Hand-over note after the visit, for the design office

The customer is a systems house. It buys bare aircraft, adds its own ground station and payloads, and sells the set to grid operators and coast patrols. It wants a VTOL fixed-wing drone: it rises and lands on the spot, because crews work from forest tracks and quays, and covers distance on a wing. Volume is 150 a year.

What they need:
- 3.5 hours in the air with the camera, drawing 650 W in cruise. The system voltage is 44.4 V, to suit their chargers.
- 35 m/s top speed.
- 10 kg of payload under the belly, near the mass centre. Their payloads hang on four M5 posts, 60 mm apart across and 120 mm along.
- 30.1 kg ready to fly with the camera and without payload. Their flight permit is written round that.
- A steadied camera head with zoom, wide and two thermal views and a rangefinder. It must look all round and straight down, and come off by hand.
- Touchdown at 1 m/s on hard ground.
- IP45, -20 to 50 °C, outdoors all year.

Room: the shelter takes 5.1 m of span, 3.4 m of length over everything that turns, and 0.95 m of height. Taken apart for the van, no piece may be longer than 1.9 m. Two people put it together in the field, with at most one hand key. Batteries are changed without tools.

Money: they aim at 40,000 euros per aircraft ex works, and will share tooling up to 150,000 euros in total. Past that they would rather stay with what they fly now.

How it is built, and by whom, is open.

---

**Energy, mass and the load cases**

3.5 h at 650 W is 2,275 Wh. Take-off and landing add about 3 minutes at an estimated 6 kW, or 300 Wh. Two packs of twelve 3.7 V, 30 Ah cells in series give the 44.4 V and hold 2 × 12 × 3.7 × 30 = 2,664 Wh. At 30.1 kg that just fits, with 89 Wh to spare.

The pieces chosen below add up to an estimated 34.5 kg. I therefore size everything for 44.5 kg with payload, which is 437 N, and for a 2.5 g gust. Landing is the third case.

**Six rotors, two of them large**

Hover power falls with disc area. Four 424 to 456 mm rotors on wing pods have 0.61 m² and would need about 1.8 times the power of the 1.92 m² that I get by adding two 914 mm rotors on the fuselage. Four equal rotors with that same area would each be 780 mm across, but then each pod would pass half the weight, 218 N, through a wing joint that comes apart. With the large pair on the fuselage, a pod passes about 83 N.

The large motors give 7 N m at 3,200 rpm, or 2.35 kW. By momentum theory, with a figure of merit of 0.65, that is about 155 N each. Each pod adds about 45 N in front and 38 N behind. The sum is near 475 N at rated torque against 437 N. For control, the motors can give about half as much torque again in short bursts. The large rotors stand 166 and 1,396 mm behind the nose, so their midpoint (781) lies close to the estimated mass centre (795).

Each large propeller is clamped by four M4 screws, 3 kN each at 2.4 N m. On a seat of 30 mm with a 10 mm pilot, 12 kN × 4.2 mm keeps the joint shut to 50 N m of tilting moment.

**Two motors that also do the cruising**

A separate pusher would be a seventh drive, dead weight in hover, while the front pod motors idled in cruise. So the front pod motors tilt, 90° forward and 12° aft, and the other four rotors stop and park lengthwise by their encoders. A pitch of 300 mm at 7,500 rpm gives 37.5 m/s, only just above the top speed asked, and little thrust there. So the motors turn at up to 8,500 rpm, which gives 42.5 m/s.

The thrust line passes through the tilt axis, so the servo mainly holds weight: about 0.6 kg at 0.08 m, or 0.47 N m. The 4 N m servo drives through 26 and 52 teeth and gives 8 N m at peak. Tilting at 90°/s makes a gyroscopic moment that averages near 1 N m and, with two blades, pulses to twice that: some 60 N on each 8 × 16 × 5 bearing. Pins in the housing stop the fork at both ends. The motor's lead makes a loose turn over the pod's beam, which feeds the length that tilting draws.

**A wing in three pieces, parted at the pods**

The wing spans 4,566 mm, with about 1.27 m² of area. At the full 5.1 m, induced drag would fall by a fifth, but an outer wing parted at the pods would be 1.99 m long with its spar, too long for the van. Here it is 1,723 mm.

The spars are 7075-T6 tubes that step down outward. With lift spread by area and no relief from the wing's weight, 1 g gives:
- 216 N m at the centre rib: 117 MPa in the 32 × 1.9 tube, with a 28 × 1.2 tube bonded inside it.
- 91 N m under the pod: 140 MPa in the 28 × 1.2 tube.
- 28 N m at the last step: 146 MPa in the 16 × 1.2 tube.

At 2.5 g the worst is 365 MPa against about 500 MPa at yield. At the usual factor of 1.5 that is 548 MPa, and 7075-T6 breaks near 570. Without its inner tube the centre spar would see 169 MPa at 1 g, and 635 with both factors. The inner tube is 600 mm long; at its ends the spar alone sees 132 MPa at 1 g. The outer tubes are the worst, so they and the lock-screw hole inside the joint need a static test.

An aileron of 0.06 m² at 35 m/s (750 Pa), with a hinge coefficient of 0.25 and a 78 mm chord, asks about 0.9 N m. Its servo is rated at 1.2 N m and peaks at 2.5.

**Skins: the price decides**

Carbon laminate would save part of the excess mass. But there are twelve large skins on each aircraft, 1,800 a year, each laid up by hand. Against 40,000 euros I choose painted ABS sheet formed in hollow half moulds, 1.05 mm thick, with draft and a seam at the widest line or the centre plane. Skins this soft need support, so in the wing moulded foam cores join them to the spars along most of the span.

**A frame of flat plates**

Two 1.2 mm 7075 webs, 140 mm apart, carry the fuselage. Frames, floors and trays pass through them on tabs and are bonded. The ABS shells are fairing, and hold only the radar and the small camera in the nose. The packs drop into wells ahead of and behind the wing. The closed bay between them keeps the boards dry, while wells and motor gaps drain, and the electronics in them are sealed. The payload's 10 kg at 2.5 g is 245 N, or 61 N on each M5 thread of its two bearers.

**Landing on metal legs**

The main legs are one bowed 7075 leaf, 6 mm thick. The nose leg is a stiff blade. Bolted to the frame, with only its rubber foot to give (7 mm at 1.2 kN), it would meet its 11 J share of a touchdown with at least 1.94 kN. I stand it on a leaf spring inside the belly instead, which adds an estimated 11 mm and brings the force to 1.2 kN. The leaf's worst section, at its screw holes, then sees about 415 MPa. The leaf pries on those two screws, so they are class 12.9.

**The camera head**

Three hollow-shaft motors turn it 320° each way in pan, 40° in roll, and from 30° up to 120° down. With about 0.6 kg as much as 10 mm off an axis, imbalance asks 0.06 N m of a rated 0.12. A knurled M56 ring releases the head by hand.

**Processes for 150 aircraft**

- Tubes are sawn, and plates laser-cut and drilled in jigs. Neither needs dies.
- The tilt housing and fork are milled, because their bores for bearings and shaft must line up.
- Gears are hobbed in 420 stainless steel and hardened.
- Tips, pod covers and fairings are printed in ASA.
- The battery case, a deep thin box in flame-retardant PC-ABS, earns an injection mould at 300 a year. It has 0.5° of draft.
- Tail panels and control surfaces are rigid foam moulded over their spars and rods.

Motors, servos, carbon propellers, cells, motor controllers and cameras are bought.

**Leads**

Each pack has 16 mm² leads, since hover draws about 135 A from the two together. Pods get 6 mm². Wing and tail plugs mate as the parts are pushed home; their sockets in the fuselage float, so that the structure carries the load and not the contacts. Controllers and servos hang on two CAN buses.

**Assembly and service**

Walls, trays, mounts and bearers go on one web, and the second web closes the frame. Harness, shells, deck and legs follow. In the field come centre wing, pods and outer wings, tail, camera and packs. Nine M5 screws hold wings, pods and boom; each has a folding ring for the fingers and a socket for one 4 mm key. To change a pack, turn the blades aside, squeeze two latches and lift it by its handle.

**Check against the brief**

- Mass 30.1 kg: missed, about 34.5 kg estimated. This is the price of metal, ABS and foam. The permit calls for carbon skins after all, except over the nose radar and next to the flat antennas under the wing's root, which carbon would blind, and a lighter frame and cores, to be weighed and costed.
- 650 W in cruise: missed at that mass, about 745 W in proportion to weight. 30.1 kg cures it only if the aircraft then draws the brief's 650 W, to be tested in flight.
- 3.5 h: missed, about 3.1 h with the packs run flat. Even at 30.1 kg, 89 Wh is under a minute of hover: the cases are full, so cells that hold more in the same size must add a landing reserve, which the flight controller keeps, to be worked out within the 30.1 kg.
- 44.4 V: met, 12 × 3.7 V.
- 35 m/s: to be tested. At 7,500 rpm, with 7 per cent slip, I would expect a miss, so the front motors turn at about 8,500 there, for 18 per cent. Their 220 rpm per volt allow it (9,768 unloaded at 44.4 V), and hover thrust stays as it is.
- 10 kg payload: post pattern met (M5, 60 × 120 mm), centred 15 mm ahead of the estimated mass centre; hover margin at rated torque is only about 9 per cent, or 4 with the front eased for balance, so the lighter airframe must raise it, to be tested.
- Camera views: all are fitted, and the joints reach all round and straight down, but the legs and any payload cross part of the view aft: open until the buyer says how much may be lost. Release by hand: to be tested, since the ring stands only about 6 mm below the belly and may have to be longer.
- 1 m/s touchdown: to be drop-tested; only the nose leg is worked out here, so the bow and its bolts must follow before release.
- IP45: missed as drawn. The camera head's rear half has no seal, and the motors' windows (11 mm on the large ones) pass the 1 mm wire. They call for a gasket and closed motors. The rest is to be tested; it rests on bonds and sponge seals.
- -20 to 50 °C: to be tested. The ABS deck wants to grow about 2 mm more than its webs at 50 °C and to shrink nearly 3 mm more at -20 °C, and only a tough adhesive in 4 mm fillets holds it. Cold cells also give less, so endurance at -20 °C has to be worked out.
- Outdoors all year: not shown. Webs and spars are bare 7075 with stainless screws; salt air calls for anodising and sealed joints.
- Shelter: met at 4,566 × 3,026 × 824 mm against 5,100 × 3,400 × 950, propellers included.
- Longest piece 1.9 m: met, 1,723 mm, with the large blades on the fuselage turned across.
- Field assembly with one key: met, nine screws with one 4 mm key, as long as the propellers stay on, since their screws need other keys. By two people: to be tried. Packs without tools: met.
- 40,000 euros and the tooling limit: not costed, which must be done before release. Formed skins, sawn tube, laser-cut plate and printed fairings serve them, but the carbon skins that the permit calls for don't.

One more trade-off: wing flight needs the camera, or a dummy of its weight, in the nose to keep the balance. Either has two bridged pads on its contact plate, which close a loop in the mount, and the flight controller refuses take-off while that loop is open.

Not yet in the model that follows:
- holding up release: lighter airframe, landing reserve, head gasket, closed motors, anodising, sealed joints, dummy camera

design.py (build123d, millimetres) builds the pieces and their assembly, and ends with product, the parts list, where each made piece names the folder of its shop programs. Its other words: bodies: what moves as one, the first standing still; joins: how the copies of a body hold; joints: a tree, each at 0 in the pose drawn; stops: copies that meet at the end of a range; couples: gears, screws, belts and cables; springs: their two ends; cables: drawn only; order: each copy with the way it comes from, and how far; show: about six seconds of the product at work; yearly: how many are made in a year; spec: the ratings, loads, sizes and flows of such a product; drives: what moves each axis; tools: tool points with their payload; balances: it walks, flies, swims or balances. Part 1 of 5:

FILE: design.py
"""Each module has its own frame, with x to the left wing, y aft and z up: the fuselage's starts at the nose in the plane of
the deck, the wing's at the spar in the chord plane, a pod's on its tilt axis, the tail's on the elevator's hinge, the
gimbal's where its three axes meet, and a battery's at the front edge of its lid."""

import math
from bisect import bisect
from collections import namedtuple
from functools import cache

from build123d import *


SIDES = (1, -1)  # left, right
X, Y, Z = Vector(1, 0, 0), Vector(0, 1, 0), Vector(0, 0, 1)
TIGHT = -0.02  # holes for pressed pins are reamed so much under size
PITCH = {3: 0.5, 4: 0.7, 5: 0.8, 6: 1.0}
CLEAR = {3: 3.4, 4: 4.5, 5: 5.5}

# Stance
stance = 1.3  # degrees nose down on its legs
deck_height = 370.6

skin = 1.05
bond = 0.09  # half of the glue line between two skins
rib_inset, land_inset = skin + 0.4, skin + 0.18  # a metal rib is bonded close under the upper skin; the lower skin closes on a land, in a thicker bed
centre_land, end_land, servo_land, hinge_land = (-27, -3), (-40, 0), (-2, 22), (-10, 35)  # from and to, along each rib's chord

# Fuselage outline: y, bottom, top, half width, height of the widest line, fullness below and above it
hull_rows = [
    (3, -109, -85, 12, -97, 2, 2), (10, -114, -68, 26, -94, 2, 2.1), (25, -118, -45, 42, -86, 2, 2.4),
    (50, -119, -22, 56, -72, 2.1, 2.8), (85, -114, -5, 68, -58, 2.2, 3.3), (120, -110, 7, 75, -50, 2.3, 3.7),
    (170, -112, 17, 81, -50, 2.4, 4), (218, -119, 22, 84, -56, 2.6, 4), (260, -155, 24, 85, -65, 4, 4),
    (1290, -155, 24, 85, -65, 4, 4), (1360, -148, 22, 81, -62, 3.6, 4), (1424, -122, 15, 69, -50, 3, 3.7),
    (1488, -86, 4, 50, -38, 2.6, 3.1), (1535, -62, -3, 33, -32, 2.1, 2.3), (1560, -57.5, -4.5, 26.5, -31, 2, 2),
]
hull_stations = [3, 5, 8, 12, 18, 26, 36, 49, 65, 85, 108, 132, 156, 178, 196, 209, 218, 225, 232, 239, 246, 253, 260, 268, 279, 295, 320, 360, 425,
                 525, 660, 810, 950, 1070, 1160, 1225, 1270, 1305, 1335, 1362, 1388, 1412, 1436, 1460, 1483, 1505, 1525, 1543, 1560]
deck_t = 2
belly = -155
inlet_xs, inlet_y, inlet_size = (36, 51, 66), 238, (11, 24)  # air inlets in the corners of the chin
strap_w, strap_t, strap_length, strap_ys = 16, 1, 110, (270, 478, 592, 706, 820, 934, 1110)
nose_former_y, radar_z, radar_size = 58, -64, (64, 48, 16)

plate = 1.2
inner = 70  # half of the room between the webs
tab, tab_play, tab_lead = 20, 0.2, 2
web_bottom = -134
web_kinks = (1330, 1456)
web_end_x, web_bend_r = 30, 5
web_angle = math.degrees(math.atan2(inner - web_end_x, web_kinks[1] - web_kinks[0]))
frame_top, frame_bottom = -17, -122
frame_tabs = (-36, -102)
floor_top = frame_bottom + plate
floor_tabs = (-75, 35)
longeron, longeron_wall, longeron_span, longeron_zs = 6, 0.8, (264, 1326), (-17, -117)
dry_bay = (513, 908.8)  # between the batteries: closed by the webs, two walls, the avionics tray, the deck and the wing's saddle
avionics_y, avionics_z, avionics_tabs = sum(dry_bay) / 2, -100, (-170, 0, 170)
wall_tabs, entry_window, entry_flange, front_entry_z, rear_entry_y = (-36, -80), (120, 16), 3, -40, 897
tray_ys, tray_z, tray_length, tray_tabs = (571, 1241), -27, 82, (-22, 22)
tray_top = tray_z + plate
bridge_y, bridge_w, bridge_t = 782, 34, 3
bay_span = (642, 882)  # the avionics are reached through the deck, under the wing, which presses its saddle all round the opening
hatch_size, hatch_screws, hatch_slot_xs, hatch_lap, hatch_eye = (110, 82), (94, 62), (34, 40, 46), 5, 5.5
hatch_play, seal_t, seal_room, ledge_t = 0.8, 3, 2.1, 2.4  # the hatch's screws squeeze its sponge seal by 30 per cent
bearer_t, bearer_z = 10, -128
wing_bearer_screws = 9
leg_bearer_ys, leg_bolt_x, leg_pad = (1064, 1094), 30, 42
payload_ys, payload_x, payload_seat = (720, 840), 30, -151  # either side of the centre of mass
mount_top, mount_t = -22, 8
front_mount_screws, rear_mount_screws = (190, 228), (1346, 1380, 1414, 1444)
crank_y, crank_t, crank_span, crank_screws = 1321, 8, (-4, -120), (-28, -66, -104)
block_y, block_length, block_screws = 1479, 42, (28, 34)
former_t, former_ys = 6, (330, 630, 830, 1180)
clinch_d, board_standoff = 4.2, 8
board_t, board_r = 1.6, 3
power_y, power_size, power_holes, lead_pitch, lug_h = 828, (120, 110), (110, 100), 18, 16
power_ports = {"front pack": (-31, -43), "front lift": (33, -43), "12 V": (47, -30.5), "wing servos": (-48, -14), "wing": (0, 0)}
power_ports |= {rear: tuple(-v for v in power_ports[front])
                for front, rear in (("front pack", "rear pack"), ("front lift", "rear lift"), ("12 V", "8.4 V"), ("wing servos", "tail servos"))}
pilot_y, pilot_size, pilot_holes = 722, (76, 70), (66, 60)
pilot_ports = {"supply": (-19, 29), "wing": (14, 30), "tail": (-33, -1), "front lift": (-33, -14), "rear lift": (33, 10), "front antenna": (-18, -30),
               "rear antenna": (-33, 12), "computer": (0, -30), "radio": (18, -30), "rear pack": (33, -2), "front pack": (33, -14)}
servo_supply_x, servo_supply_size, servo_supply_holes = 54, (22, 60, 12), [(0, 24), (0, -24)]
computer_y, computer_holes = 630, [(44, 15), (-44, 15)]
radio_y, radio_holes = 550, [(44, 18), (-44, 18)]
unit_seat = 5  # height of a sealed unit's screw seats
esc_z, esc_size, esc_flange, esc_holes = -78, (88, 52, 14), 2, (100, 40)
esc_fins, esc_fan, esc_plug_x = 10, (50, 10), 36
socket_z, socket_screw_x = -36, 26

leg_t = 6
bow_flat, bow_bend_r, bow_angles, bow_land, bow_r = 48, 40, (38, 41), 6.5, 342
bow_root, bow_y = 48, sum(leg_bearer_ys) / 2
leg_tip, foot_r, foot_socket, foot_sole = 20, 4.5, 10, 1
nose_tip, buffer_size, buffer_sole = 30, (12, 36), 18  # the nose leg is stiff metal, so its foot is thicker
main_foot_y, nose_foot_y = 1171, 404
nose_neck = (428, 465)  # where the nose leg meets the belly
# The nose leg stands on a leaf inside the belly. Leaf and foot take a touchdown at 1 m/s (10 J) at 1.2 kN, with 11 and 7 of travel
leaf_z, leaf_t, leaf_half, leaf_widths, leaf_tongue = -148, 5, 128, (46, 29, 24), 7  # underside; half span; width in the middle, at the shoulders and of the tongues
leaf_land, leaf_play, leaf_step_z = 3, (0.3, 0.5), -138  # the bearers are thinned to a land, in which the tongues rock and slide
nose_bearer_ys = tuple(nose_foot_y + s * leaf_half - (bearer_t - leaf_land) / 2 for s in (-1, 1))
clevis_size, clevis_roof, clevis_screw_ys = (20, 32, 26), 12, (-9, 9)

# Rotors. Blades: shares of the radius and of the widest chord, and thickness.
# Propellers: radius, widest chord, pitch, hub diameter, bore, places and diameter of the hub's holes, blade, steepest angle.
lift_ys = (166, 1396)
lift_blade = [(0, 0.34, 4.4), (0.06, 0.36, 4.4), (0.12, 0.5, 4.4), (0.2, 0.82, 4.4), (0.3, 1, 4.4), (0.45, 0.96, 4.2), (0.65, 0.8, 3.6), (0.85, 0.55, 2.7), (0.96, 0.35, 2), (1, 0.17, 1.7)]
pod_blade = [(0, 0.5, 3.8), (0.12, 0.54, 3.8), (0.25, 0.76, 4.2), (0.45, 1, 4.2), (0.65, 0.9, 3.6), (0.85, 0.58, 2.7), (0.96, 0.33, 2.1), (1, 0.18, 1.8)]
cord, cord_seat, cord_groove = 1.5, 1.2, 2  # all O-rings are squeezed by a fifth
hub_bolts = [(x, y) for x in (7.5, -7.5) for y in (7.5, -7.5)]  # four M4 round the pilot of a lift propeller
drive_pins = [(0, 9), (0, -9)]
lift_propeller = (457, 88, 380, 30, 10, (hub_bolts, 4.3), lift_blade, 27)
tilt_propeller = (212, 36, 300, 36, 6, (drive_pins, 3.3), pod_blade, 28)
rear_propeller = (228, 42, 205, 33, 6, (drive_pins, 3.3), pod_blade, 19)
blade_edge, hub_t = 1.0, 4.5
# Motors: diameter, height, height of the base, square of the base screws, their thread, places and thread of the rotor's screws, pilot
lift_motor = (86, 40, 10, 32, 4, [(20, 0), (0, 20), (-20, 0), (0, -20)], 4, 20)
tilt_motor = (46, 49, 17, 18, 3, [(9, 0), (-9, 0)], 3, 6)
rear_motor = (62, 24, 6, 28, 3, [(9, 0), (-9, 0)], 3, 6)
stalk_h, stalk_flange, stalk_r, stalk_hollow, stalk_pilot = 36, 4, 15, 20, hub_t + 1.5
knob_h, knob_neck, knob_plate, knob_grip = 16, 13, 4, 7
spinner_base_h, spinner_h, spinner_stud, spinner_seat = 16, 42, 15, 7
rear_hub_h, cap_t = 13, 3

# Batteries
battery_ys = (264, 916)
case_w, case_l, case_wall, case_draft = 132, 208, 1.8, 0.5
lid_w, lid_l, lid_t = 136, 246, 16
well_gap = 6
well = (-well_gap - plate, case_l + well_gap)  # frames ahead of and behind a battery
shoe_length, shoe_h, shoe_play, shoe_lead = 22, 14, 0.4, (6, 18)  # height and angle of the lead-in
cell_size, cells, pad_t = (9.5, 198, 99), 12, 8  # the pads let the stack swell by 8 per cent
cell_tab, cell_tab_y, link_t = (4, 30, 2), 50, 0.8
button_y, button_d = 90, 12
handle_pivot, handle_t, handle_arm, handle_reach = (112, -5), 8, 6, 106
magnet_d, magnet_h, magnet_x = 5, 3, 50
handle_spring, handle_spring_legs, handle_pin = (0.7, 2.75, 10, 0.75), (8, 12, 4), 24  # wire, radius, turns, pitch; fixed leg, moving leg, hook
breather_at = (25, 65)
latch_y, latch_w, latch_floor, latch_travel, latch_gap = 236, 8, -13, 5.5, 28
latch_ramp, latch_nose_h = (67, 73), 7  # the ramp begins inside the deck's opening
latch_window, latch_cover_y, latch_screws = (20, 58), 222, [(x, 227) for x in (-45, 0, 45)]
latch_spring = (8, 0.7, 10, 36)  # outside diameter, wire, coils, free length
plug_y, plug_screw_x, spring_z = 223, 27, -9

# Wing
half_span = 2283
wing_y, wing_z = 740, 15
root_foil = (-95, 215, 26.5, 11.5)  # leading edge, trailing edge, height above and depth below the chord
tip_foil = (-22, 160, 14.5, 8.5)
trailing = 1.3
pod_x, pylon_half = 782, 24.5
centre_end, outer_root, outer_end = pod_x - 25, pod_x + 25, 2215
notch = (74, 170)  # the trailing edge is cut away over the rear battery
tip_rows = [(outer_end, *tip_foil, 0), (2235, -14, 156, 12.6, 7.4, 1), (2255, 8, 146, 9.2, 5.6, 3.5), (2270, 40, 134, 6, 4, 6), (half_span, 84, 118, 2.2, 1.8, 8.5)]  # x, section, droop
lens_x, lamp_at, whip_at = 2252, (62, -2), (2226, 30)
pitot_x = 1358
compass_size, compass_at = (20, 16, 6), (-19, 2.5)  # on each hinge rib, 1.3 m from the nearest heavy lead
strip_size, strip_at, strip_lead_y = (14, 80, 1), (93, -12, -17), 34  # the flat antennas in the root fairings
spar_z, rear_spar_at, tip_spar_z = 7.5, (100, 6), 3.8
centre_spar, outer_spar, tip_spar, rear_spar, rear_pin = (32, 1.9), (28, 1.2), (16, 1.2), (14, 0.9), (12, 1)
outer_spar_span, tip_spar_span, rear_pin_span, collar_length = (560, 1400), (1240, 2075), (690, 1030), 40
spar_sleeve_length = 600  # beyond its ends the centre spar is strong enough alone
bush_xs, bush_length = (1245, 1385), 15
lock_x = 742
centre_rib_x, centre_rib_t, wing_bolt_ys, wing_bolt_seats = 62, 12, (-62, 130), (18.5, 13.5)
rib_t, end_rib_inset, foam_t = 2, 3, 4
core_wall, core_nose, core_end, core_gap, core_draft = 5, 14, 160, 16, 3
middle_core_span, centre_core_span, root_core_x, tip_rib_x = (-52, 52), (72, 730), 850, outer_end - foam_t
connector_at, connector_screws = (48, 7), 22
wing_plug_y, plug_plate_z, plug_plate_t = bridge_y - wing_y, -3, 3
clamp_y, clamp_slit, clamp_ear = -24, 2.5, (-31, -5, 22.5)  # the pylon's clamp: its screw, its slit, and front, foot and top of its ears
aileron_span, aileron_hinge, aileron_cove = (1283, 2060), (115, 3.2), 6
servo_rib_x, hinge_rib_x, hinge_rib_t = 1274, 2061.5, 3
hinge_arm_xs, hinge_arm_half, cove_y = (1514, 1794), 6.5, aileron_hinge[0] - 12
hinge_arm_eye = tip_spar[0] / 2 + 3
servo_door_at, servo_door, door_lap, door_t = (1246, 105), (48, 42), 6, 0.8
saddle_squeeze = [(-124, 3), (-98, 4.4), (-55, 1.5), (0, 1.4), (notch[1] - 3, 4.2)]  # y, and how far the free sole stands below the deck's top
drain_xs, drain_y = (170, 700), -35

# Control servos and their rods
servo_case, servo_screws, servo_seat = (-28, 8, 15, 30), (-13, -23), -27  # ahead of and behind the output, thickness, length
rod_d, rod_flat, rod_in = 6, 2.2, 12
key_length, aileron_keys, flap_keys = 24, (90, 370, 650), (90, 250)  # flats on the rods that key the foam

# Pods
pod_y, pod_z = 298, -42
pod_rows = [
    (30, -35, 24, 29.5, -6, 3.2, 3), (120, -38, 22, 29.5, -8, 2.8, 2.8), (800, -38, 22, 29.5, -8, 2.8, 2.8), (900, -38, 16, 29.5, -10, 2.7, 2.6),
    (980, -35, 8, 26, -13, 2.4, 2.4), (1030, -30, 0, 17, -15, 2.2, 2.2), (1055, -23, -8, 7.5, -15.5, 2, 2),
]
pod_stations = [30, 52, 75, 100, 128, 165, 215, 290, 390, 500, 600, 685, 750, 800, 842, 880, 915, 947, 975, 998, 1016, 1030, 1041, 1049, 1055]
beam, beam_wall, beam_z, beam_span = 20, 1, -19, (86, 918)
pod_former_ys = (270, 640, 740)
pod_esc_ys, pod_esc_z, pod_esc_size, pod_esc_screws, rivet_nut_d = (180, 815), -10, (86, 30, 12), (-25, 25), 5
pod_vent_ys, pod_vent_size = (72, 84, 120, 870, 882), (7, 24)  # slots beside the controllers
rear_rotor_y, rear_plate_t, rear_plate_screws = 943, 5, (872, 904)
pylon_t, pylon_screws, pylon_seam = 12, (440, 540), 518
pod_wing = (wing_y - pod_y, wing_z - pod_z)  # the wing's origin, seen from the pod
nose_r, housing_half, slot_half, slot_end, slot_r = 30, 18, 12, 74, 7
fork_half, fork_gap, fork_depth, fork_under, fork_top, fork_end_r = 30, 22.5, 46, 36, 52, 14
fork_room, fork_bevel = (36, 34, 7), 3
motor_plate, motor_plate_t, motor_plate_screws = (50, fork_depth), 4, (41, 37)
shaft_d, bearing_d, bearing_w, pin_d = 8, 16, 5, 3
module, wheel_teeth, pinion_teeth, gear_x, gear_w, backlash = 1, 52, 26, 4.5, 6, 0.08
wheel_hub, wheel_hub_d, pinion_hex, pinion_way_d, mesh_angle = 10, 16, 6.04, 30, -12
mesh_distance = module * (wheel_teeth + pinion_teeth) / 2
pinion_at = (mesh_distance * math.cos(math.radians(mesh_angle)), mesh_distance * math.sin(math.radians(mesh_angle)))
tilt_servo_lugs = [(2, 15), (22, -15)]
cruise_stop = (-13, -19.9)  # the fork meets this pin just past 90 degrees
hover_stop = (23, 9.5)  # and this one just past 12 degrees aft, with the blades still clear of the pod
phase_d, phase_x, phase_bend, service_loop = 5, -1, 15, (19, 112)  # the tilting motor's lead: its plane, least radius, and radius and place of its loop
guard_xs, lead_slot = (2, 3.8), 4  # the wall between that lead and the gears, and half of its slot in the nose

tail_y = 2495
boom_z, boom, boom_span = -31, (44, 0.8), (1505, 2625)
boom_socket, socket_span, boom_lock_y, ring_length = (48, 1.9), (1458, 1610), 1588, 14
socket_ring_y, socket_ring_t = boom_span[0] - 14, 6
body_half, body_top, body_nose, body_seam = 24, 11, -218, 14
tail_spar, tail_spar_y = (10, 1.5), -62
fin_peg, fin_peg_y, fin_peg_span = (6, 1), 45, (-15, 60)  # ahead of the spar, it keeps the fin from turning
flap_r, flap_length, flap_chord, flap_gap = 6.8, 338, 63, 1.5
elevator_x, rudder_y, rudder_z = 26, 177, 14
tailplane_foils = [(body_half + 0.1, -198, 11), (elevator_x + flap_length + flap_gap, -110, 8.5)]  # span, leading edge, half thickness
fin_foils = [(body_top, -161, 11), (rudder_z + flap_length + flap_gap, -93, 8)]
tail_tip_rows = [(0, -110, 63, 8.5), (12, -103, 63, 8), (24, -84, 62, 6.3), (32, -50, 60, 4), (35, -10, 56, 2.2)]
fin_tip_rows = [(0, -93, 63, 8), (14, -84, 63, 7.4), (26, -56, 63, 5.5), (34, -5, 63, 3.5), (37.5, 40, 63, 2)]
cone_rows = [(body_seam, -55, 22, 24, boom_z, 2, 4), (132, -55, 18, 24, boom_z, 2, 2.4), (186, -49, 18, 15, -22, 2.4, 3), (240, -36, 18, 2, -12, 3, 3)]
cap_screws = [(x, tail_spar_y + y) for x in (-16, 16) for y in (-14, 14)]
tail_wire_ys = (-42, 75)

# Gimbal
gimbal_y, gimbal_z = 120, -201
head_half, head_high, head_front, head_r, head_wall, head_seam = 50, 44, -46, 55, 2.4, 24
zoom_at, ranger_at, thermal_at, small_lenses = (-19, 5.5), (30, 24), (28, -20), ((-30, -31.5), (-10, -31.5))
head_screws = [(11.5, 37), (3.5, -37)]
head_unit, head_unit_at, head_unit_ts = (38, 38), (15, 5), (7, 12)  # controller and camera interface, stacked on the side of the zoom block
drive_d, drive_h, drive_hub, drive_reach, drive_circle, hub_circle = 38, 14, 21, 7, 30, 13
yoke_t, arm_t, gimbal_bend_r, yoke_top = 3, 4, 8, 34
yoke_in, yoke_back, arm_under = 54, 61, 76
arm_back = yoke_back + yoke_t + drive_reach - arm_t
cup_floor, cup_flange, cup_pilot, cup_d = arm_under + arm_t + drive_reach, 109, 42, 44
lock_thread, lock_pitch, key_r = 56, 1.5, 24
damper_h, damper_grid, gimbal_plate_t = 28, (68, 52), 2
gimbal_plate_top = mount_top - mount_t - damper_h - gimbal_z

# Where the modules stand
FUSELAGE = Pos(0, 0, deck_height) * Rot(stance, 0, 0)
WING = FUSELAGE * Pos(0, wing_y, wing_z)
PODS = [FUSELAGE * Pos(side * pod_x, pod_y, pod_z) for side in SIDES]
TAIL = FUSELAGE * Pos(0, tail_y, 0)
GIMBAL = FUSELAGE * Pos(0, gimbal_y, gimbal_z)
BATTERIES = [FUSELAGE * Pos(0, y, 0) for y in battery_ys]


# ---------------------------------------------------------------- Features that many pieces share

Bore = namedtuple("Bore", "at along d depth kind through sink", defaults=("plain", True, 0))


def grid(width, length, x=0.0, y=0.0):
    """The four corners of a rectangle about x, y."""
    return [(x + i * width / 2, y + j * length / 2) for i in SIDES for j in SIDES]


def circle_of(d, count, start=0):
    return [(d / 2 * math.cos(a), d / 2 * math.sin(a)) for a in (math.radians(start + k * 360 / count) for k in range(count))]


def facing(at, way, x_way=None):
    """A place whose z axis points the given way."""
    return Location(Plane(origin=at, x_dir=x_way, z_dir=way))


def rod(at, along, d, length):
    return Solid.make_cylinder(d / 2, length, Plane(origin=at, z_dir=along))


def block(xs, ys, zs):
    return Solid.make_box(abs(xs[1] - xs[0]), abs(ys[1] - ys[0]), abs(zs[1] - zs[0]), Plane((min(xs), min(ys), min(zs))))


def cut(*solids):
    add(list(solids), mode=Mode.SUBTRACT)


def pilot_of(hole):
    """Diameter and depth that the drill goes to, ahead of the tap or reamer."""
    if hole.kind == "tapped":
        return round(hole.d - PITCH[hole.d], 1), hole.depth + 2.5 * PITCH[hole.d]
    return (round(hole.d - 0.2, 1) if hole.d < 13 else round(hole.d) - 0.5, hole.depth + 1) if hole.kind == "reamed" else (hole.d, hole.depth)


def drill(holes):
    """Cuts plain, reamed and tapped holes; a blind one ends in the drill's point."""
    for hole in holes:
        at, along = Vector(hole.at), Vector(hole.along).normalized()
        cut(rod(at - along * 0.5, along, hole.d, hole.depth + 0.5))
        if not hole.through:
            d, depth = pilot_of(hole)
            cut(rod(at, along, d, depth).fuse(Solid.make_cone(d / 2, 0, 0.3 * d, Plane(origin=at + along * depth, z_dir=along))))
        if hole.sink:
            cut(Solid.make_cone(hole.sink / 2, 0, hole.sink / 2, Plane(origin=at, z_dir=along)))


def turn(*profile):
    """Revolves a profile of (radius, z) about z."""
    with BuildSketch(Plane.XZ) as section:
        Polygon(*profile, align=None)
    revolve(section.sketch, Axis.Z)


def rounded(points, radius):
    with BuildSketch() as shape:
        Polygon(*points, align=None)
        fillet(shape.vertices(), radius)
    return shape.sketch


def mirrored(points):
    """A half outline on +x, and its other half."""
    return [*points, *[(-x, y) for x, y in reversed(points) if x]]


def left_or_right(part, side):
    return part if side > 0 else part.mirror(Plane.YZ)


def tube(size, length, holes=()):
    """Stock tube along z from 0."""
    with BuildPart() as part:
        with BuildSketch():
            Circle(size[0] / 2)
            Circle(size[0] / 2 - size[1], mode=Mode.SUBTRACT)
        extrude(amount=length)
        drill(holes)
    return part.part


def blend(rows, at):
    """The row at a station, on smooth curves through the given rows that never overshoot them."""
    k = min(max(bisect([row[0] for row in rows], at) - 1, 0), len(rows) - 2)
    rates = [[(v - u) / (b[0] - a[0]) for u, v in zip(a, b)] for a, b in zip(rows, rows[1:])]
    slopes = [rates[0], *([2 * p * q / (p + q) if p * q > 0 else 0 for p, q in zip(a, b)] for a, b in zip(rates, rates[1:])), rates[-1]]
    step = rows[k + 1][0] - rows[k][0]
    t = (at - rows[k][0]) / step
    return [(1 + 2 * t) * (1 - t) ** 2 * a + t * (1 - t) ** 2 * step * p + t * t * (3 - 2 * t) * b + t * t * (t - 1) * step * q
            for a, b, p, q in zip(rows[k], rows[k + 1], slopes[k], slopes[k + 1])]


def spread(start, end, count):
    return [start + (end - start) * k / (count - 1) for k in range(count)]


def curve(points):
    return Edge.make_spline(points, parameters=list(range(len(points))))


def closed(*runs):
    """A wire of curves through runs of points, with straight lines between the runs."""
    edges = []
    for run, following in zip(runs, (*runs[1:], runs[0])):
        if len(run) > 1:
            edges.append(curve(run))
        if (run[-1] - following[0]).length > 1e-6:
            edges.append(Edge.make_line(run[-1], following[0]))
    return Wire(edges)


def hull_point(rows, y, angle):
    """A point on the left half of a body: angle 0 is its keel, pi its crown. Keel and crown carry 2 degrees of draft."""
    _, bottom, top, half, mid, low, high = blend(rows, y)
    across, up = abs(math.sin(angle)), -math.cos(angle)
    power, height = (high, top - mid) if up > 0 else (low, mid - bottom)
    reach = (across ** power + abs(up) ** power) ** (-1 / power)
    x = half * across * reach
    return Vector(x, y, mid + (height - 0.035 * x) * up * reach)


def hull_line(rows, y, inset=0.0, seam=0.0):
    """The half outline at y, inset square to the surface, from seam to seam."""
    points = []
    for angle in spread(0, math.pi, 21):
        around = hull_point(rows, y, min(angle + 0.01, math.pi)) - hull_point(rows, y, max(angle - 0.01, 0))
        normal = (hull_point(rows, y + 0.1, angle) - hull_point(rows, y - 0.1, angle)).cross(around).normalized()
        points.append(hull_point(rows, y, angle) - Vector(normal.X, 0, normal.Z) * (inset / (1 - normal.Y ** 2)))
    return [Vector(seam, y, points[0].Z), *points[1:-1], Vector(seam, y, points[-1].Z)]


def hull_wire(rows, y, inset=0.0):
    left = hull_line(rows, y, inset)
    return closed(left, [Vector(-p.X, p.Y, p.Z) for p in reversed(left)])


def half_shell(rows, stations):
    return Solid.make_loft([closed(hull_line(rows, y, 0, bond), hull_line(rows, y, skin, bond)[::-1]) for y in stations])


def foil_height(foil, u, side, edge=trailing):
    """Height of the upper (1) or lower (-1) surface at the share u of the chord; the lower one is fuller in front."""
    v = u if side > 0 else 1.5 * u / (1 + 0.5 * u)
    shape = 2.969 * math.sqrt(v) - 1.26 * v - 3.516 * v ** 2 + 2.843 * v ** 3 - 1.036 * v ** 4
    return side * (foil[2 if side > 0 else 3] * shape + edge * u)


def foil_line(x, foil, side, inset=0.0, end=None, seam=0.0):
    """One surface of a wing section at x, from the leading edge to the trailing edge or to y = end."""
    chord = foil[1] - foil[0]
    last = 1 if end is None else (end - foil[0]) / chord
    at = lambda a: Vector(x, foil[0] + chord * last * (1 - math.cos(a)), foil_height(foil, last * (1 - math.cos(a)), side))
    points = [Vector(x, foil[0] + inset, side * seam)]
    for a in spread(0, math.pi / 2, 17)[1:]:
        way = (at(a + 0.001) - at(a - 0.001)).normalized()
        points.append(at(a) + Vector(0, way.Z, -way.Y) * (side * inset))
    return points


def foil_wire(x, foil, inset=0.0, end=None):
    return closed(foil_line(x, foil, 1, inset, end), foil_line(x, foil, -1, inset, end)[::-1])


def even_foil_wire(x, foil, end=None):
    """A section with the same shape above and below."""
    upper = foil_line(x, foil, 1, 0, end)
    return closed(upper, [Vector(p.X, p.Y, -p.Z) for p in reversed(upper)])


def allowance(angle, radius, t):
    return math.radians(abs(angle)) * (radius + t * (0.38 if radius <= t else 0.43 if radius <= 3 * t else 0.5))


def fold(flat, t, bends):
    """Bends a flat blank about lines parallel to y. Each bend: the x at which it starts, its angle (up is positive), its inner radius."""
    box, face = flat.bounding_box(), flat.face()
    place, start, parts = Location(), box.min.X - 1, []

    def slice_at(x, s):
        span = face.intersect(Edge.make_line((s, box.min.Y - 1, 0), (s, box.max.Y + 1, 0)))
        ys = [v.Y for e in span for v in e.vertices()]
        return Wire.make_polygon([(x, min(ys), 0), (x, max(ys), 0), (x, max(ys), t), (x, min(ys), t)])

    for s, angle, radius in [*bends, (box.max.X + 1, 0, 0)]:
        parts += [place * Solid.extrude(f, (0, 0, t)) for f in face.intersect(block((start, s), (box.min.Y - 1, box.max.Y + 1), (-1, 1))).faces()]
        if angle:
            length, centre = allowance(angle, radius, t), (s, 0, t + radius if angle > 0 else -radius)
            swing = lambda share: Pos(centre) * Rot(0, -angle * share, 0) * Pos(centre).inverse()
            parts.append(place * Solid.make_loft([swing(f) * slice_at(s, s + f * length) for f in spread(0, 1, 7)]))
            place, start = place * swing(1) * Pos(-length, 0, 0), s + length
    return parts[0].fuse(*parts[1:], tol=1e-4)


def floor_z(y):
    """Height of the floor in the fuselage's frame."""
    return -(deck_height + y * math.sin(math.radians(stance))) / math.cos(math.radians(stance))


# ---------------------------------------------------------------- Fuselage: shells and deck

gimbal_opening = 68
nose_leg_opening = (nose_foot_y, nose_neck[1] + 5, leg_t / 2 + 1)
clevis_opening = (nose_foot_y - clevis_size[1] / 2 - 3, nose_foot_y + clevis_size[1] / 2 + 3, clevis_size[0] / 2 + 2)
screw_way_d = 10
bow_opening = (leg_bearer_ys[0] - 7, leg_bearer_ys[1] + 7, leg_pad + 3)


def belly_openings():
    """One sketch for each cut."""
    with BuildSketch() as nose:
        with Locations((0, gimbal_y)):
            Circle(gimbal_opening / 2)
        with Locations(*[(x, y) for x, y in grid(lift_motor[3], lift_motor[3], 0, lift_ys[0]) if y < lift_ys[0]]):  # ways to the front motor's forward screws
            Circle(screw_way_d / 2)
    openings = [nose.sketch]
    for front, back, half in (nose_leg_opening, clevis_opening, bow_opening):
        with BuildSketch() as notch:
            with Locations((0, (front + back) / 2)):
                RectangleRounded(2 * half, back - front, 3.5)
        openings.append(notch.sketch)
    return openings


def chin_inlets():
    with BuildSketch() as inlets:
        with Locations(*[(x, inlet_y) for x in inlet_xs]):
            RectangleRounded(*inlet_size, 5.2)
    return inlets.sketch


# Ways to the screws of the lift motors and the gimbal's dampers, and to the payload's threads; they drain the belly too
belly_holes = [*[Bore((x, y, belly), Z, screw_way_d, 50) for motor_y in lift_ys for x, y in grid(lift_motor[3], lift_motor[3], 0, motor_y) if x > 0 and y > lift_ys[0]],
               *[Bore((x, y, belly + 30), Z, screw_way_d, 35) for x, y in grid(*damper_grid, 0, gimbal_y) if x > 0],
               *[Bore((payload_x, y, belly), Z, 10, 6) for y in payload_ys]]


@cache
def fuselage_shell():
    with BuildPart() as shell:
        add(half_shell(hull_rows, hull_stations))
        split(bisect_by=Plane.XY.offset(-deck_t - 0.1), keep=Keep.BOTTOM)
        for openings in (*belly_openings(), chin_inlets()):
            extrude(Pos(0, 0, belly - 5) * openings, 65, mode=Mode.SUBTRACT)
        drill(belly_holes)
    return shell.part


def make_fuselage_shell_left():
    return fuselage_shell()


def make_fuselage_shell_right():
    return left_or_right(fuselage_shell(), -1)


def deck_edge():
    """Where the plane of the deck leaves the left shell."""
    def find(test, low, high):
        for _ in range(30):
            low, high = ((low + high) / 2, high) if test((low + high) / 2) else (low, (low + high) / 2)
        return low

    crown = lambda y: hull_point(hull_rows, y, math.pi).Z
    front, back = find(lambda y: crown(y) < -deck_t, 3, 260), find(lambda y: crown(y) > -deck_t, 1290, 1560)
    edge = lambda y: hull_point(hull_rows, y, find(lambda a: hull_point(hull_rows, y, a).Z < -deck_t, math.pi / 2, math.pi))
    nose = [(0, front), *((edge(y).X, y) for y in (front + 4, front + 12, 125, 160, 205, 260))]
    tail = [*((edge(y).X, y) for y in (1290, 1340, 1390, 1440, back - 45, back - 18, back - 5)), (0, back)]
    return nose, tail


def hatch_outline(grown=0.0):
    with BuildSketch() as outline:
        RectangleRounded(hatch_size[0] + 2 * grown, hatch_size[1] + 2 * grown, 8 + grown)
    return outline.sketch


def make_deck():
    """Bonded on the webs with toughened methacrylate. Fillets of 4, wherever it overhangs them, hold it against its growth in heat."""
    nose, tail = deck_edge()
    with BuildPart() as deck:
        with BuildSketch():
            with BuildLine():
                Spline(*nose, tangents=((1, 0), (0, 1)))
                Line(nose[-1], tail[0])
                Spline(*tail, tangents=((0, 1), (-1, 0)))
                mirror(about=Plane.YZ)
            make_face()
            with Locations(*[(0, y) for y in lift_ys]):
                Circle(lift_motor[0] / 2 + 3, mode=Mode.SUBTRACT)
            with Locations(*[(0, y + lid_l / 2) for y in battery_ys]):
                RectangleRounded(lid_w + 1.2, lid_l + 1.2, 2, mode=Mode.SUBTRACT)
            with Locations(*[(0, y) for y in tray_ys]):
                add(hatch_outline(hatch_play / 2), mode=Mode.SUBTRACT)
            with Locations((0, sum(bay_span) / 2)):  # under the wing
                RectangleRounded(lid_w + 1.2, bay_span[1] - bay_span[0], 2, mode=Mode.SUBTRACT)
        extrude(amount=deck_t)
    return deck.part


def make_hatch():
    """Radome over a satellite antenna, with slots that let the warm air out."""
    with BuildPart() as hatch:
        with BuildSketch():
            add(hatch_outline())
            with Locations(*grid(*hatch_screws)):
                Circle(CLEAR[3] / 2, mode=Mode.SUBTRACT)
            with Locations(*[(s * x, 0) for s in SIDES for x in hatch_slot_xs]):
                SlotOverall(44, 2.5, rotation=90, mode=Mode.SUBTRACT)
        extrude(amount=deck_t)
    return hatch.part


def hatch_frame(grown, post_d):
    """A rim round the hatch's opening, with an eye for each post."""
    with BuildSketch() as opening:
        add(hatch_outline(-hatch_lap))
        with Locations(*grid(hatch_screws[0] + hatch_eye, hatch_screws[1] + hatch_eye)):
            RectangleRounded(3 * hatch_eye, 3 * hatch_eye, hatch_eye, mode=Mode.SUBTRACT)
    with BuildSketch() as rim:
        add(hatch_outline(grown))
        add(opening.sketch, mode=Mode.SUBTRACT)
        with Locations(*grid(*hatch_screws)):
            Circle(post_d / 2, mode=Mode.SUBTRACT)
    return rim.sketch


def make_hatch_ledge():
    """Bonded under the deck; its rebate holds the hatch's seal."""
    with BuildPart() as ledge:
        extrude(hatch_frame(hatch_lap + 3, clinch_d + 1), ledge_t + seal_room)
        with BuildSketch(Plane.XY.offset(ledge_t)):
            add(hatch_outline(hatch_play / 2))
        extrude(amount=seal_room, mode=Mode.SUBTRACT)
    return ledge.part


def make_hatch_seal():
    """Self-adhesive sponge; it also seals round the screws."""
    with BuildPart() as seal:
        extrude(hatch_frame(0, clinch_d), seal_t)
    return seal.part


def make_keel_strap():
    """Laps the shells' seam from inside."""
    with BuildPart() as strap:
        Box(strap_w, strap_length, strap_t, align=(Align.CENTER, Align.MIN, Align.MIN))
    return strap.part


def make_nose_former():
    """Lines up the two shells at the nose and carries the radar."""
    outline = Plane.XZ.offset(-nose_former_y).to_local_coords(Face(hull_wire(hull_rows, nose_former_y, skin)))
    with BuildPart() as former:
        with BuildSketch():
            add(outline)
            with Locations((0, hull_rows[0][4] - 3), (0, radar_z)):
                Circle(7, mode=Mode.SUBTRACT)
        extrude(amount=former_t)
    return former.part


def make_shell_former():
    """Foam pad that bonds a shell to its web."""
    outline = Plane.XZ.offset(-former_ys[1]).to_local_coords(Face(hull_wire(hull_rows, former_ys[1], skin)))
    with BuildPart() as former:
        with BuildSketch():
            add(outline)
            with Locations((inner + plate, sum(longeron_zs) / 2)):
                Rectangle(20, longeron_zs[0] - longeron_zs[1] - longeron - 1, align=(Align.MIN, Align.CENTER), mode=Mode.INTERSECT)
        extrude(amount=former_t)
    return former.part


# ---------------------------------------------------------------- Fuselage: frame

frame_ys = [y + offset for y in battery_ys for offset in well]
floor_ys = [y + (well[0] + plate + well[1]) / 2 for y in battery_ys]
web_setbacks = [r * math.tan(math.radians(web_angle / 2)) for r in (web_bend_r, web_bend_r + plate)]
web_slant = (web_kinks[1] - web_kinks[0]) / math.cos(math.radians(web_angle))
web_bends = [(web_kinks[0] - web_setbacks[0], -web_angle, web_bend_r),
             (web_kinks[0] - 2 * web_setbacks[0] + allowance(web_angle, web_bend_r, plate) + web_slant - web_setbacks[1], web_angle, web_bend_r)]
web_normal = Vector(math.cos(math.radians(web_angle)), math.sin(math.radians(web_angle)), 0)


def web_x(y):
    """The web's inner face at y."""
    return inner - (min(max(y, web_kinks[0]), web_kinks[1]) - web_kinks[0]) * math.tan(math.radians(web_angle))


def unrolled(y):
    """Where the station y lies on the web's flat blank."""
    length = allowance(web_angle, web_bend_r, plate)
    if y > web_kinks[1]:
        return web_bends[1][0] + length + y - web_kinks[1] - web_setbacks[1]
    if y > web_kinks[0]:
        return web_bends[0][0] + length + (y - web_kinks[0]) / math.cos(math.radians(web_angle)) - web_setbacks[0]
    return y


web_screws = [
    *[(y, mount_top - mount_t / 2) for y in (*front_mount_screws, *rear_mount_screws)],
    *[(wing_y + y + s * wing_bearer_screws, -deck_t - bearer_t / 2) for y in wing_bolt_ys for s in SIDES],
    *[(y, bearer_z) for y in (*nose_bearer_ys, *payload_ys, *leg_bearer_ys)],
    *[(crank_y, z) for z in crank_screws],
]
block_screw_places = grid(*block_screws, block_y, boom_z)


def truss(front, back, count, top, bottom):
    """Triangular windows between the diagonals of a Warren truss."""
    step, strut = (back - front) / (count + 1), 6
    for k in range(count):
        base, apex = (top, bottom) if k % 2 else (bottom, top)
        yield rounded([(front + k * step + strut, base), (front + (k + 2) * step - strut, base), (front + (k + 1) * step, apex + math.copysign(strut, base - apex))], 5)


def web_blank():
    outline = [(172, -16), (215, -deck_t), (1470, -deck_t), (1500, -9), (1500, -60), (1466, -72), (1420, -90), (1290, web_bottom), (264, web_bottom), (225, -85), (172, -60)]
    windows = [w for y in battery_ys for w in truss(y, y + case_l, 3, -18, -112)] + [*truss(1142, 1305, 3, -36, -108)]
    level_tabs = [*[(y + t, floor_top) for y in floor_ys for t in floor_tabs], *[(avionics_y + t, avionics_z) for t in avionics_tabs],
                  *[(y + t, tray_top) for y in tray_ys for t in tray_tabs]]
    with BuildSketch() as blank:
        Polygon(*[(unrolled(y), z) for y, z in reversed(outline)], align=None)
        add(windows, mode=Mode.SUBTRACT)
        with Locations(*[(unrolled(y), z) for y, z in web_screws + block_screw_places]):
            Circle(CLEAR[4] / 2, mode=Mode.SUBTRACT)
        with Locations(*[(y + plate / 2, z) for y in frame_ys for z in frame_tabs], *[(dry_bay[0] + plate / 2, z) for z in wall_tabs]):
            Rectangle(plate + tab_play, tab + tab_play, mode=Mode.SUBTRACT)
        with Locations(*[(y, z - plate / 2) for y, z in level_tabs]):
            Rectangle(tab + tab_play, plate + tab_play, mode=Mode.SUBTRACT)
        with Locations((bridge_y, tray_top - bridge_t / 2)):
            Rectangle(tab + tab_play, bridge_t + tab_play, mode=Mode.SUBTRACT)
        with Locations(*[(y + latch_y, latch_floor + latch_nose_h / 2 - 0.1) for y in battery_ys]):  # keepers of the battery latches
            Rectangle(latch_w + 2, latch_nose_h + 0.8, mode=Mode.SUBTRACT)
        with Locations((unrolled(1385), -62)):
            Circle(20, mode=Mode.SUBTRACT)
    return blank.sketch


@cache
def make_web_left():
    with BuildPart() as web:
        add(Plane.YZ.offset(inner) * fold(web_blank(), plate, web_bends))
    return web.part


def make_web_right():
    return left_or_right(make_web_left(), -1)


def square_tube(side, wall, span, holes=()):
    """Stock tube along y."""
    with BuildPart() as part:
        with BuildSketch(Plane.XZ.offset(-span[0])):
            Rectangle(side, side)
            Rectangle(side - 2 * wall, side - 2 * wall, mode=Mode.SUBTRACT)
        extrude(amount=span[0] - span[1])
        drill(holes)
    return part.part


def make_longeron():
    """Bonded along a web's edge, it keeps the web from buckling."""
    return square_tube(longeron, longeron_wall, longeron_span)


def tabbed(length, tabs, centre=0.0):
    """A plate between the webs. Its tabs are led through them by their tapered ends, and bonded."""
    through = inner + plate
    with BuildSketch() as shape:
        with Locations((0, centre)):
            Rectangle(2 * inner, length)
        with Locations(*[(0, t) for t in tabs]):
            Polygon(*mirrored([(through, -tab / 2), (through + tab_lead, tab_lead - tab / 2), (through + tab_lead, tab / 2 - tab_lead), (through, tab / 2)]), align=None)
    return shape.sketch


def make_frame():
    """End wall of a battery well. It carries a battery's plug, or a lift controller that comes out into the well."""
    with BuildPart() as frame:
        with BuildSketch():
            add(tabbed(frame_top - frame_bottom, frame_tabs, (frame_top + frame_bottom) / 2))
            with Locations(*[(s * socket_screw_x, socket_z) for s in SIDES]):
                Circle(CLEAR[3] / 2, mode=Mode.SUBTRACT)
            with Locations((0, esc_z)):
                RectangleRounded(esc_size[0] + 1, esc_size[1] + 1, 3, mode=Mode.SUBTRACT)
                with Locations(*grid(*esc_holes)):
                    Circle(clinch_d / 2, mode=Mode.SUBTRACT)
        extrude(amount=plate)
    return frame.part


def make_front_bay_wall():
    """Stands on the avionics tray, and is bonded to the webs and the deck."""
    with BuildPart() as wall:
        with BuildSketch():
            add(tabbed(-deck_t - avionics_z, wall_tabs, (avionics_z - deck_t) / 2))
            with Locations((0, front_entry_z)):
                RectangleRounded(*entry_window, 3, mode=Mode.SUBTRACT)
        extrude(amount=plate)
    return wall.part


def make_rear_bay_wall():
    """Also the front wall of the rear battery's well."""
    with BuildPart() as wall:
        extrude(tabbed(-deck_t - frame_bottom, frame_tabs, (frame_bottom - deck_t) / 2), plate)
    return wall.part


def make_battery_floor():
    length = well[1] - well[0] - plate - 2 * tab_play
    with BuildPart() as floor:
        with BuildSketch():
            add(tabbed(length, floor_tabs))
            with Locations((0, 52), (0, -52)):
                RectangleRounded(104, 90, 10, mode=Mode.SUBTRACT)
        extrude(amount=plate)
    return floor.part


def make_battery_shoe():
    """Leads one end of a battery's foot home, and keeps it from swinging; y = 0 is the end of the case."""
    lead, angle = shoe_lead
    with BuildPart() as shoe:
        add(block((tab_play - inner, inner - tab_play), (tab_play - well_gap, shoe_length - well_gap), (0, shoe_h)))
        with BuildSketch(Plane.XY.offset(shoe_h - lead)) as seat:
            with Locations((0, case_l / 2)):
                RectangleRounded(case_w + 2 * shoe_play + 0.2, case_l - 2 * (case_flare - shoe_play - 0.1), 4)
        extrude(seat.sketch, -shoe_h, mode=Mode.SUBTRACT)
        extrude(seat.sketch, lead, taper=-angle, mode=Mode.SUBTRACT)
    return shoe.part


def make_antenna_tray():
    with BuildPart() as tray:
        with BuildSketch():
            add(tabbed(tray_length, tray_tabs))
            Circle(12.1, mode=Mode.SUBTRACT)
            with Locations(*grid(*hatch_screws)):
                Circle(clinch_d / 2, mode=Mode.SUBTRACT)
            with Locations((46, 0), (-46, 0)):
                RectangleRounded(30, 42, 6, mode=Mode.SUBTRACT)
        extrude(amount=plate)
    return tray.part


power_posts = grid(*power_holes, 0, power_y)
pilot_posts = grid(*pilot_holes, 0, pilot_y)
servo_supplies = [(s * servo_supply_x, pilot_y) for s in SIDES]
unit_screws = [(at[0] + x, at[1] + y) for at, holes in (((0, computer_y), computer_holes), ((0, radio_y), radio_holes), *[(at, servo_supply_holes) for at in servo_supplies]) for x, y in holes]


def make_socket_bridge():
    """Holds the wing's socket, and leaves room on both sides to lift the boards out."""
    with BuildPart() as bridge:
        with BuildSketch():
            add(tabbed(bridge_w, (0,)))
            Circle(12.1, mode=Mode.SUBTRACT)
            with Locations(*[(x, y - bridge_y) for x, y in power_posts if y < power_y]):  # ways for a key
                Circle(5, mode=Mode.SUBTRACT)
        extrude(amount=bridge_t)
    return bridge.part


def make_avionics_tray():
    """Floor of the dry bay, and heat sink of the units on it."""
    with BuildPart() as tray:
        with BuildSketch():
            add(tabbed(dry_bay[1] - dry_bay[0], avionics_tabs))
            with Locations((0, -avionics_y)):
                with Locations(*power_posts, *unit_screws):
                    Circle(clinch_d / 2, mode=Mode.SUBTRACT)
                with Locations(*pilot_posts):
                    Circle(CLEAR[3] / 2, mode=Mode.SUBTRACT)
                with Locations((0, rear_entry_y)):
                    RectangleRounded(*entry_window, 3, mode=Mode.SUBTRACT)
        extrude(amount=plate)
    return tray.part


def end_taps(places):
    """M4 holes for the web screws, in both ends of a piece between the webs; places are (y, z) in its frame."""
    return [Bore((s * inner, y, z), -X * s, 4, 10, "tapped", False) for s in SIDES for y, z in places]


wing_bearer_holes = [*end_taps([(s * wing_bearer_screws, bearer_t / 2) for s in SIDES]), *[Bore((s * centre_rib_x, 0, bearer_t), -Z, 5, bearer_t, "tapped") for s in SIDES],
                     *[Bore((x, y - wing_y - wing_bolt_ys[1], bearer_t), -Z, 4, bearer_t) for x, y in power_posts if y > power_y]]  # ways for a key


def make_wing_bearer():
    outline = rounded(mirrored([(36, -4), (52, -15), (inner, -15), (inner, 15), (52, 15), (36, 4)]), 1.5)
    with BuildPart() as bearer:
        extrude(outline, bearer_t, dir=Z)
        drill(wing_bearer_holes)
    return bearer.part


def bearer_toes():
    """They reach under the webs' edges, which clocks a bearer and takes a landing off its two screws."""
    seat = web_bottom - 0.1
    with BuildSketch() as toes:
        Polygon((52, seat + 4), (60, seat - 3), (inner - 1, seat - 3), (inner + 1.5, seat - 1.5), (inner + 1.5, seat), (inner, seat), (inner, seat + 4), align=None)
        mirror(about=Plane.YZ)
    return toes.sketch


leg_seat = belly - 0.3
leg_bearer_holes = [*end_taps([(bearer_z, bearer_t / 2)]), *[Bore((s * leg_bolt_x, leg_seat, bearer_t / 2), Y, 5, 15.5, "tapped", False) for s in SIDES]]


def make_leg_bearer():
    """Takes the bow's bolts; the harness runs through its window."""
    with BuildPart() as bearer:
        with BuildSketch():
            add(rounded(mirrored([(leg_pad, leg_seat), (leg_pad, -146), (54, web_bottom), (inner, web_bottom), (inner, frame_bottom)]), 1.5))
            add(bearer_toes())
            with Locations((0, -139)):
                RectangleRounded(42, 20, 6, mode=Mode.SUBTRACT)
        extrude(amount=bearer_t)
        drill(leg_bearer_holes)
    return bearer.part


payload_bearer_holes = [*end_taps([(bearer_z, bearer_t / 2)]), *[Bore((s * payload_x, payload_seat, bearer_t / 2), Y, 5, 12, "tapped", False) for s in SIDES]]


def make_payload_bearer():
    """A load hangs on posts that pass through the belly into its feet; the harness runs under its arch."""
    foot = [(payload_x - 9, -129), (payload_x - 6, payload_seat), (payload_x + 6, payload_seat), (payload_x + 8, -138)]
    with BuildPart() as bearer:
        with BuildSketch():
            add(rounded(mirrored([*foot, (52, web_bottom), (inner, web_bottom), (inner, frame_bottom)]), 1.5))
            add(bearer_toes())
        extrude(amount=bearer_t)
        drill(payload_bearer_holes)
    return bearer.part


nose_bearer_holes = end_taps([(bearer_z, bearer_t / 2)])
nose_bearer_foot = (leaf_widths[2] / 2 + 4, leaf_z - 3.5)


def nose_bearer_outline():
    half, foot = nose_bearer_foot
    with BuildSketch() as outline:
        add(rounded(mirrored([(half, foot), (half, leaf_step_z + 2), (22, web_bottom), (50, web_bottom + 2), (inner, web_bottom + 2), (inner, frame_bottom)]), 1))
        add(bearer_toes())
        with Locations((0, leaf_z + (leaf_t - leaf_play[1]) / 2)):
            Rectangle(leaf_widths[2] + leaf_play[0], leaf_t + leaf_play[1], mode=Mode.SUBTRACT)
        with Locations((0, leaf_z + leaf_t)):  # room for the beam to pierce, in the middle of the window
            Circle(leaf_t - 1, mode=Mode.SUBTRACT)
    return outline.sketch


def make_nose_leg_bearer():
    """A tongue of the nose leaf lies in its window."""
    outline = nose_bearer_outline()
    with BuildPart() as bearer:
        extrude(outline, bearer_t, dir=Z)
        cut(block((-inner, inner), (nose_bearer_foot[1], leaf_step_z), (leaf_land, bearer_t)))
        drill(nose_bearer_holes)
    return bearer.part


motor_bolt_holes = [Bore((x, y, mount_t), -Z, CLEAR[4], mount_t) for x, y in grid(lift_motor[3], lift_motor[3])]

front_mount_holes = [*motor_bolt_holes, *end_taps([(y - lift_ys[0], mount_t / 2) for y in front_mount_screws]),
                     *[Bore((x, y, mount_t), -Z, 4, mount_t, "tapped") for x, y in grid(*damper_grid, 0, gimbal_y - lift_ys[0])]]
rear_mount_holes = [*motor_bolt_holes, *[Bore((s * web_x(y), y - lift_ys[1], mount_t / 2), (-s * web_normal.X, -web_normal.Y, 0), 4, 10, "tapped", False) for s in SIDES for y in rear_mount_screws]]


def make_front_mount():
    """Carries the front lift motor on its back and the gimbal's dampers below."""
    with BuildPart() as mount:
        with BuildSketch():
            add(rounded(mirrored([(27, -42), (27, -79), (41, -79), (41, -8), (inner, 16), (inner, 70), (52, 70), (20, 26)]), 3))
            Circle(12, mode=Mode.SUBTRACT)
            for s in SIDES:
                add(rounded([(s * 32, 2), (s * 54, 22), (s * 54, 54), (s * 32, 24)][::s], 3), mode=Mode.SUBTRACT)
            with Locations((0, -30)):
                SlotOverall(44, 10, mode=Mode.SUBTRACT)
        extrude(amount=mount_t)
        drill(front_mount_holes)
    return mount.part


def make_rear_mount():
    """Carries the rear lift motor, and braces the webs against each other from crank to crank."""
    front, back = rear_mount_screws[0] - 8, rear_mount_screws[-1] + 8
    with BuildPart() as mount:
        with BuildSketch():
            add(rounded(mirrored([(20, -27), (48, front - lift_ys[1]), (web_x(front), front - lift_ys[1]), (web_x(back), back - lift_ys[1])]), 2))
            Circle(12, mode=Mode.SUBTRACT)
            with Locations((33, -4), (-33, -4), (42, -30), (-42, -30)):
                Circle(7, mode=Mode.SUBTRACT)
            with Locations((0, 36)):
                SlotOverall(36, 20, mode=Mode.SUBTRACT)
        extrude(amount=mount_t)
        drill(rear_mount_holes)
    return mount.part


crank_frame_holes = end_taps([(z, crank_t / 2) for z in crank_screws])


def make_crank_frame():
    """Holds the webs over their whole height where they turn in toward the boom."""
    top, bottom = crank_span
    with BuildPart() as frame:
        with BuildSketch():
            with Locations((0, (top + bottom) / 2)):
                Rectangle(2 * inner, top - bottom)
                RectangleRounded(2 * inner - 30, top - bottom - 18, 18, mode=Mode.SUBTRACT)
        extrude(amount=crank_t)
        drill(crank_frame_holes)
    return frame.part


block_bore = boom_socket[0] + 0.1
boom_block_holes = [Bore((s * web_end_x, y, block_length / 2 + z), -X * s, 4, 8, "tapped", False) for s in SIDES for z, y in grid(*block_screws)]


def boom_block_outline():
    return rounded(mirrored([(20, -27), (web_end_x, -23), (web_end_x, 28)]), 2)


def make_boom_block():
    """Bonded and screwed between the webs, close behind their rear crank."""
    outline = boom_block_outline()
    with BuildPart() as part:
        extrude(outline, block_length, dir=Z)
        cut(rod((0, 0, 0), Z, block_bore, block_length))
        drill(boom_block_holes)
    return part.part


boom_socket_holes = [Bore((0, boom_socket[0] / 2, boom_lock_y - socket_span[0]), -Y, CLEAR[5], 3)]


def make_boom_socket():
    length = socket_span[1] - socket_span[0]
    with BuildPart() as socket:
        add(tube(boom_socket, length, boom_socket_holes))
        chamfer(socket.edges().filter_by(GeomType.CIRCLE).group_by(Axis.Z)[-1].sort_by(SortBy.RADIUS)[0], 1)
    return socket.part


def make_socket_ring():
    """Holds the tail's socket on the boom's axis, so that the boom plugs in as it goes home."""
    r = boom_socket[0] / 2 - boom_socket[1] - 0.05
    with BuildPart() as ring:
        turn((12.05, 0), (r - 0.5, 0), (r, 0.5), (r, socket_ring_t), (12.05, socket_ring_t))
    return ring.part


# ---------------------------------------------------------------- Legs

bow_bends = [(bow_flat, -bow_angles[0], bow_bend_r), (bow_flat + allowance(bow_angles[0], bow_bend_r, leg_t) + bow_land, -bow_angles[1], bow_r)]
foot_half = leg_tip / 2 + 1.5


def bow_end():
    """The middle of the leaf where its sweep ends (x, z), and the straight from there that brings the foot to the floor."""
    first, last = math.radians(bow_angles[0]), math.radians(sum(bow_angles))
    knee, sweep = bow_bend_r + leg_t / 2, bow_r + leg_t / 2
    x = bow_flat + knee * math.sin(first) + bow_land * math.cos(first) + sweep * (math.sin(last) - math.sin(first))
    z = leg_seat - leg_t / 2 - knee * (1 - math.cos(first)) - bow_land * math.sin(first) - sweep * (math.cos(first) - math.cos(last))
    return x, z, (z - floor_z(main_foot_y - foot_half) - foot_r) / math.sin(last) - foot_sole


def bow_blank():
    """Half of the flat leaf: it narrows and rakes aft along the sweep."""
    start = bow_bends[1][0]
    end = start + allowance(bow_angles[1], bow_r, leg_t)
    tip, rake = end + bow_end()[2], main_foot_y - bow_y
    with BuildSketch() as blank:
        Polygon((0, -bow_root / 2), (start, -bow_root / 2), (end, rake - leg_tip / 2), (tip, rake - leg_tip / 2),
                (tip, rake + leg_tip / 2), (end, rake + leg_tip / 2), (start, bow_root / 2), (0, bow_root / 2), align=None)
    return blank.sketch


bow_holes = [Bore((s * leg_bolt_x, y - bow_y, leg_t), -Z, CLEAR[5], leg_t) for s in SIDES for y in leg_bearer_ys]


def make_main_leg_bow():
    half = fold(bow_blank(), leg_t, bow_bends)
    with BuildPart() as bow:
        add(half)
        mirror(about=Plane.YZ)
        drill(bow_holes)
    return bow.part


def main_foot(side):
    x, z, straight = bow_end()
    down = Vector(side * math.cos(math.radians(sum(bow_angles))), 0, -math.sin(math.radians(sum(bow_angles))))
    return facing(Vector(side * x, main_foot_y, z) + down * (straight + foot_sole), -down, Y)


nose_tip_z = floor_z(nose_foot_y - buffer_size[1] / 2 + 3) + buffer_sole
nose_head = (leaf_z - clevis_size[2], leaf_z - clevis_roof)  # bottom and top of what stands in the clevis
nose_screw_z = sum(nose_head) / 2
nose_leg_holes = [Bore((y, nose_screw_z, leg_t), -Z, CLEAR[4], leg_t) for y in clevis_screw_ys]
leaf_holes = [Bore((0, y, leaf_t), -Z, CLEAR[4], leaf_t) for y in clevis_screw_ys]
clevis_slot, clevis_cheek = leg_t + 0.1, (clevis_size[0] - leg_t - 0.1) / 2
clevis_holes = [*[Bore((0, y, 0), -Z, 4, clevis_roof, "tapped") for y in clevis_screw_ys],
                *[Bore((clevis_size[0] / 2, y, nose_screw_z - leaf_z), -X, CLEAR[4], clevis_cheek) for y in clevis_screw_ys],
                *[Bore((-clevis_size[0] / 2, y, nose_screw_z - leaf_z), X, 4, clevis_cheek, "tapped") for y in clevis_screw_ys]]


def make_nose_leaf():
    """Widest over the clevis, and shouldered between the bearers."""
    middle, shoulder, tongue = (width / 2 for width in leaf_widths)
    neck, end = leaf_half - leaf_land / 2 - 0.2, leaf_half + leaf_land / 2 + leaf_tongue
    half = [(tongue - 1, -end), (tongue, 2 - end), (tongue, -neck), (shoulder, -neck), (middle, -clevis_size[1] / 2)]
    with BuildPart() as leaf:
        with BuildSketch():
            Polygon(*mirrored([*half, *[(x, -y) for x, y in reversed(half)]]), align=None)
        extrude(amount=leaf_t)
        drill(leaf_holes)
    return leaf.part
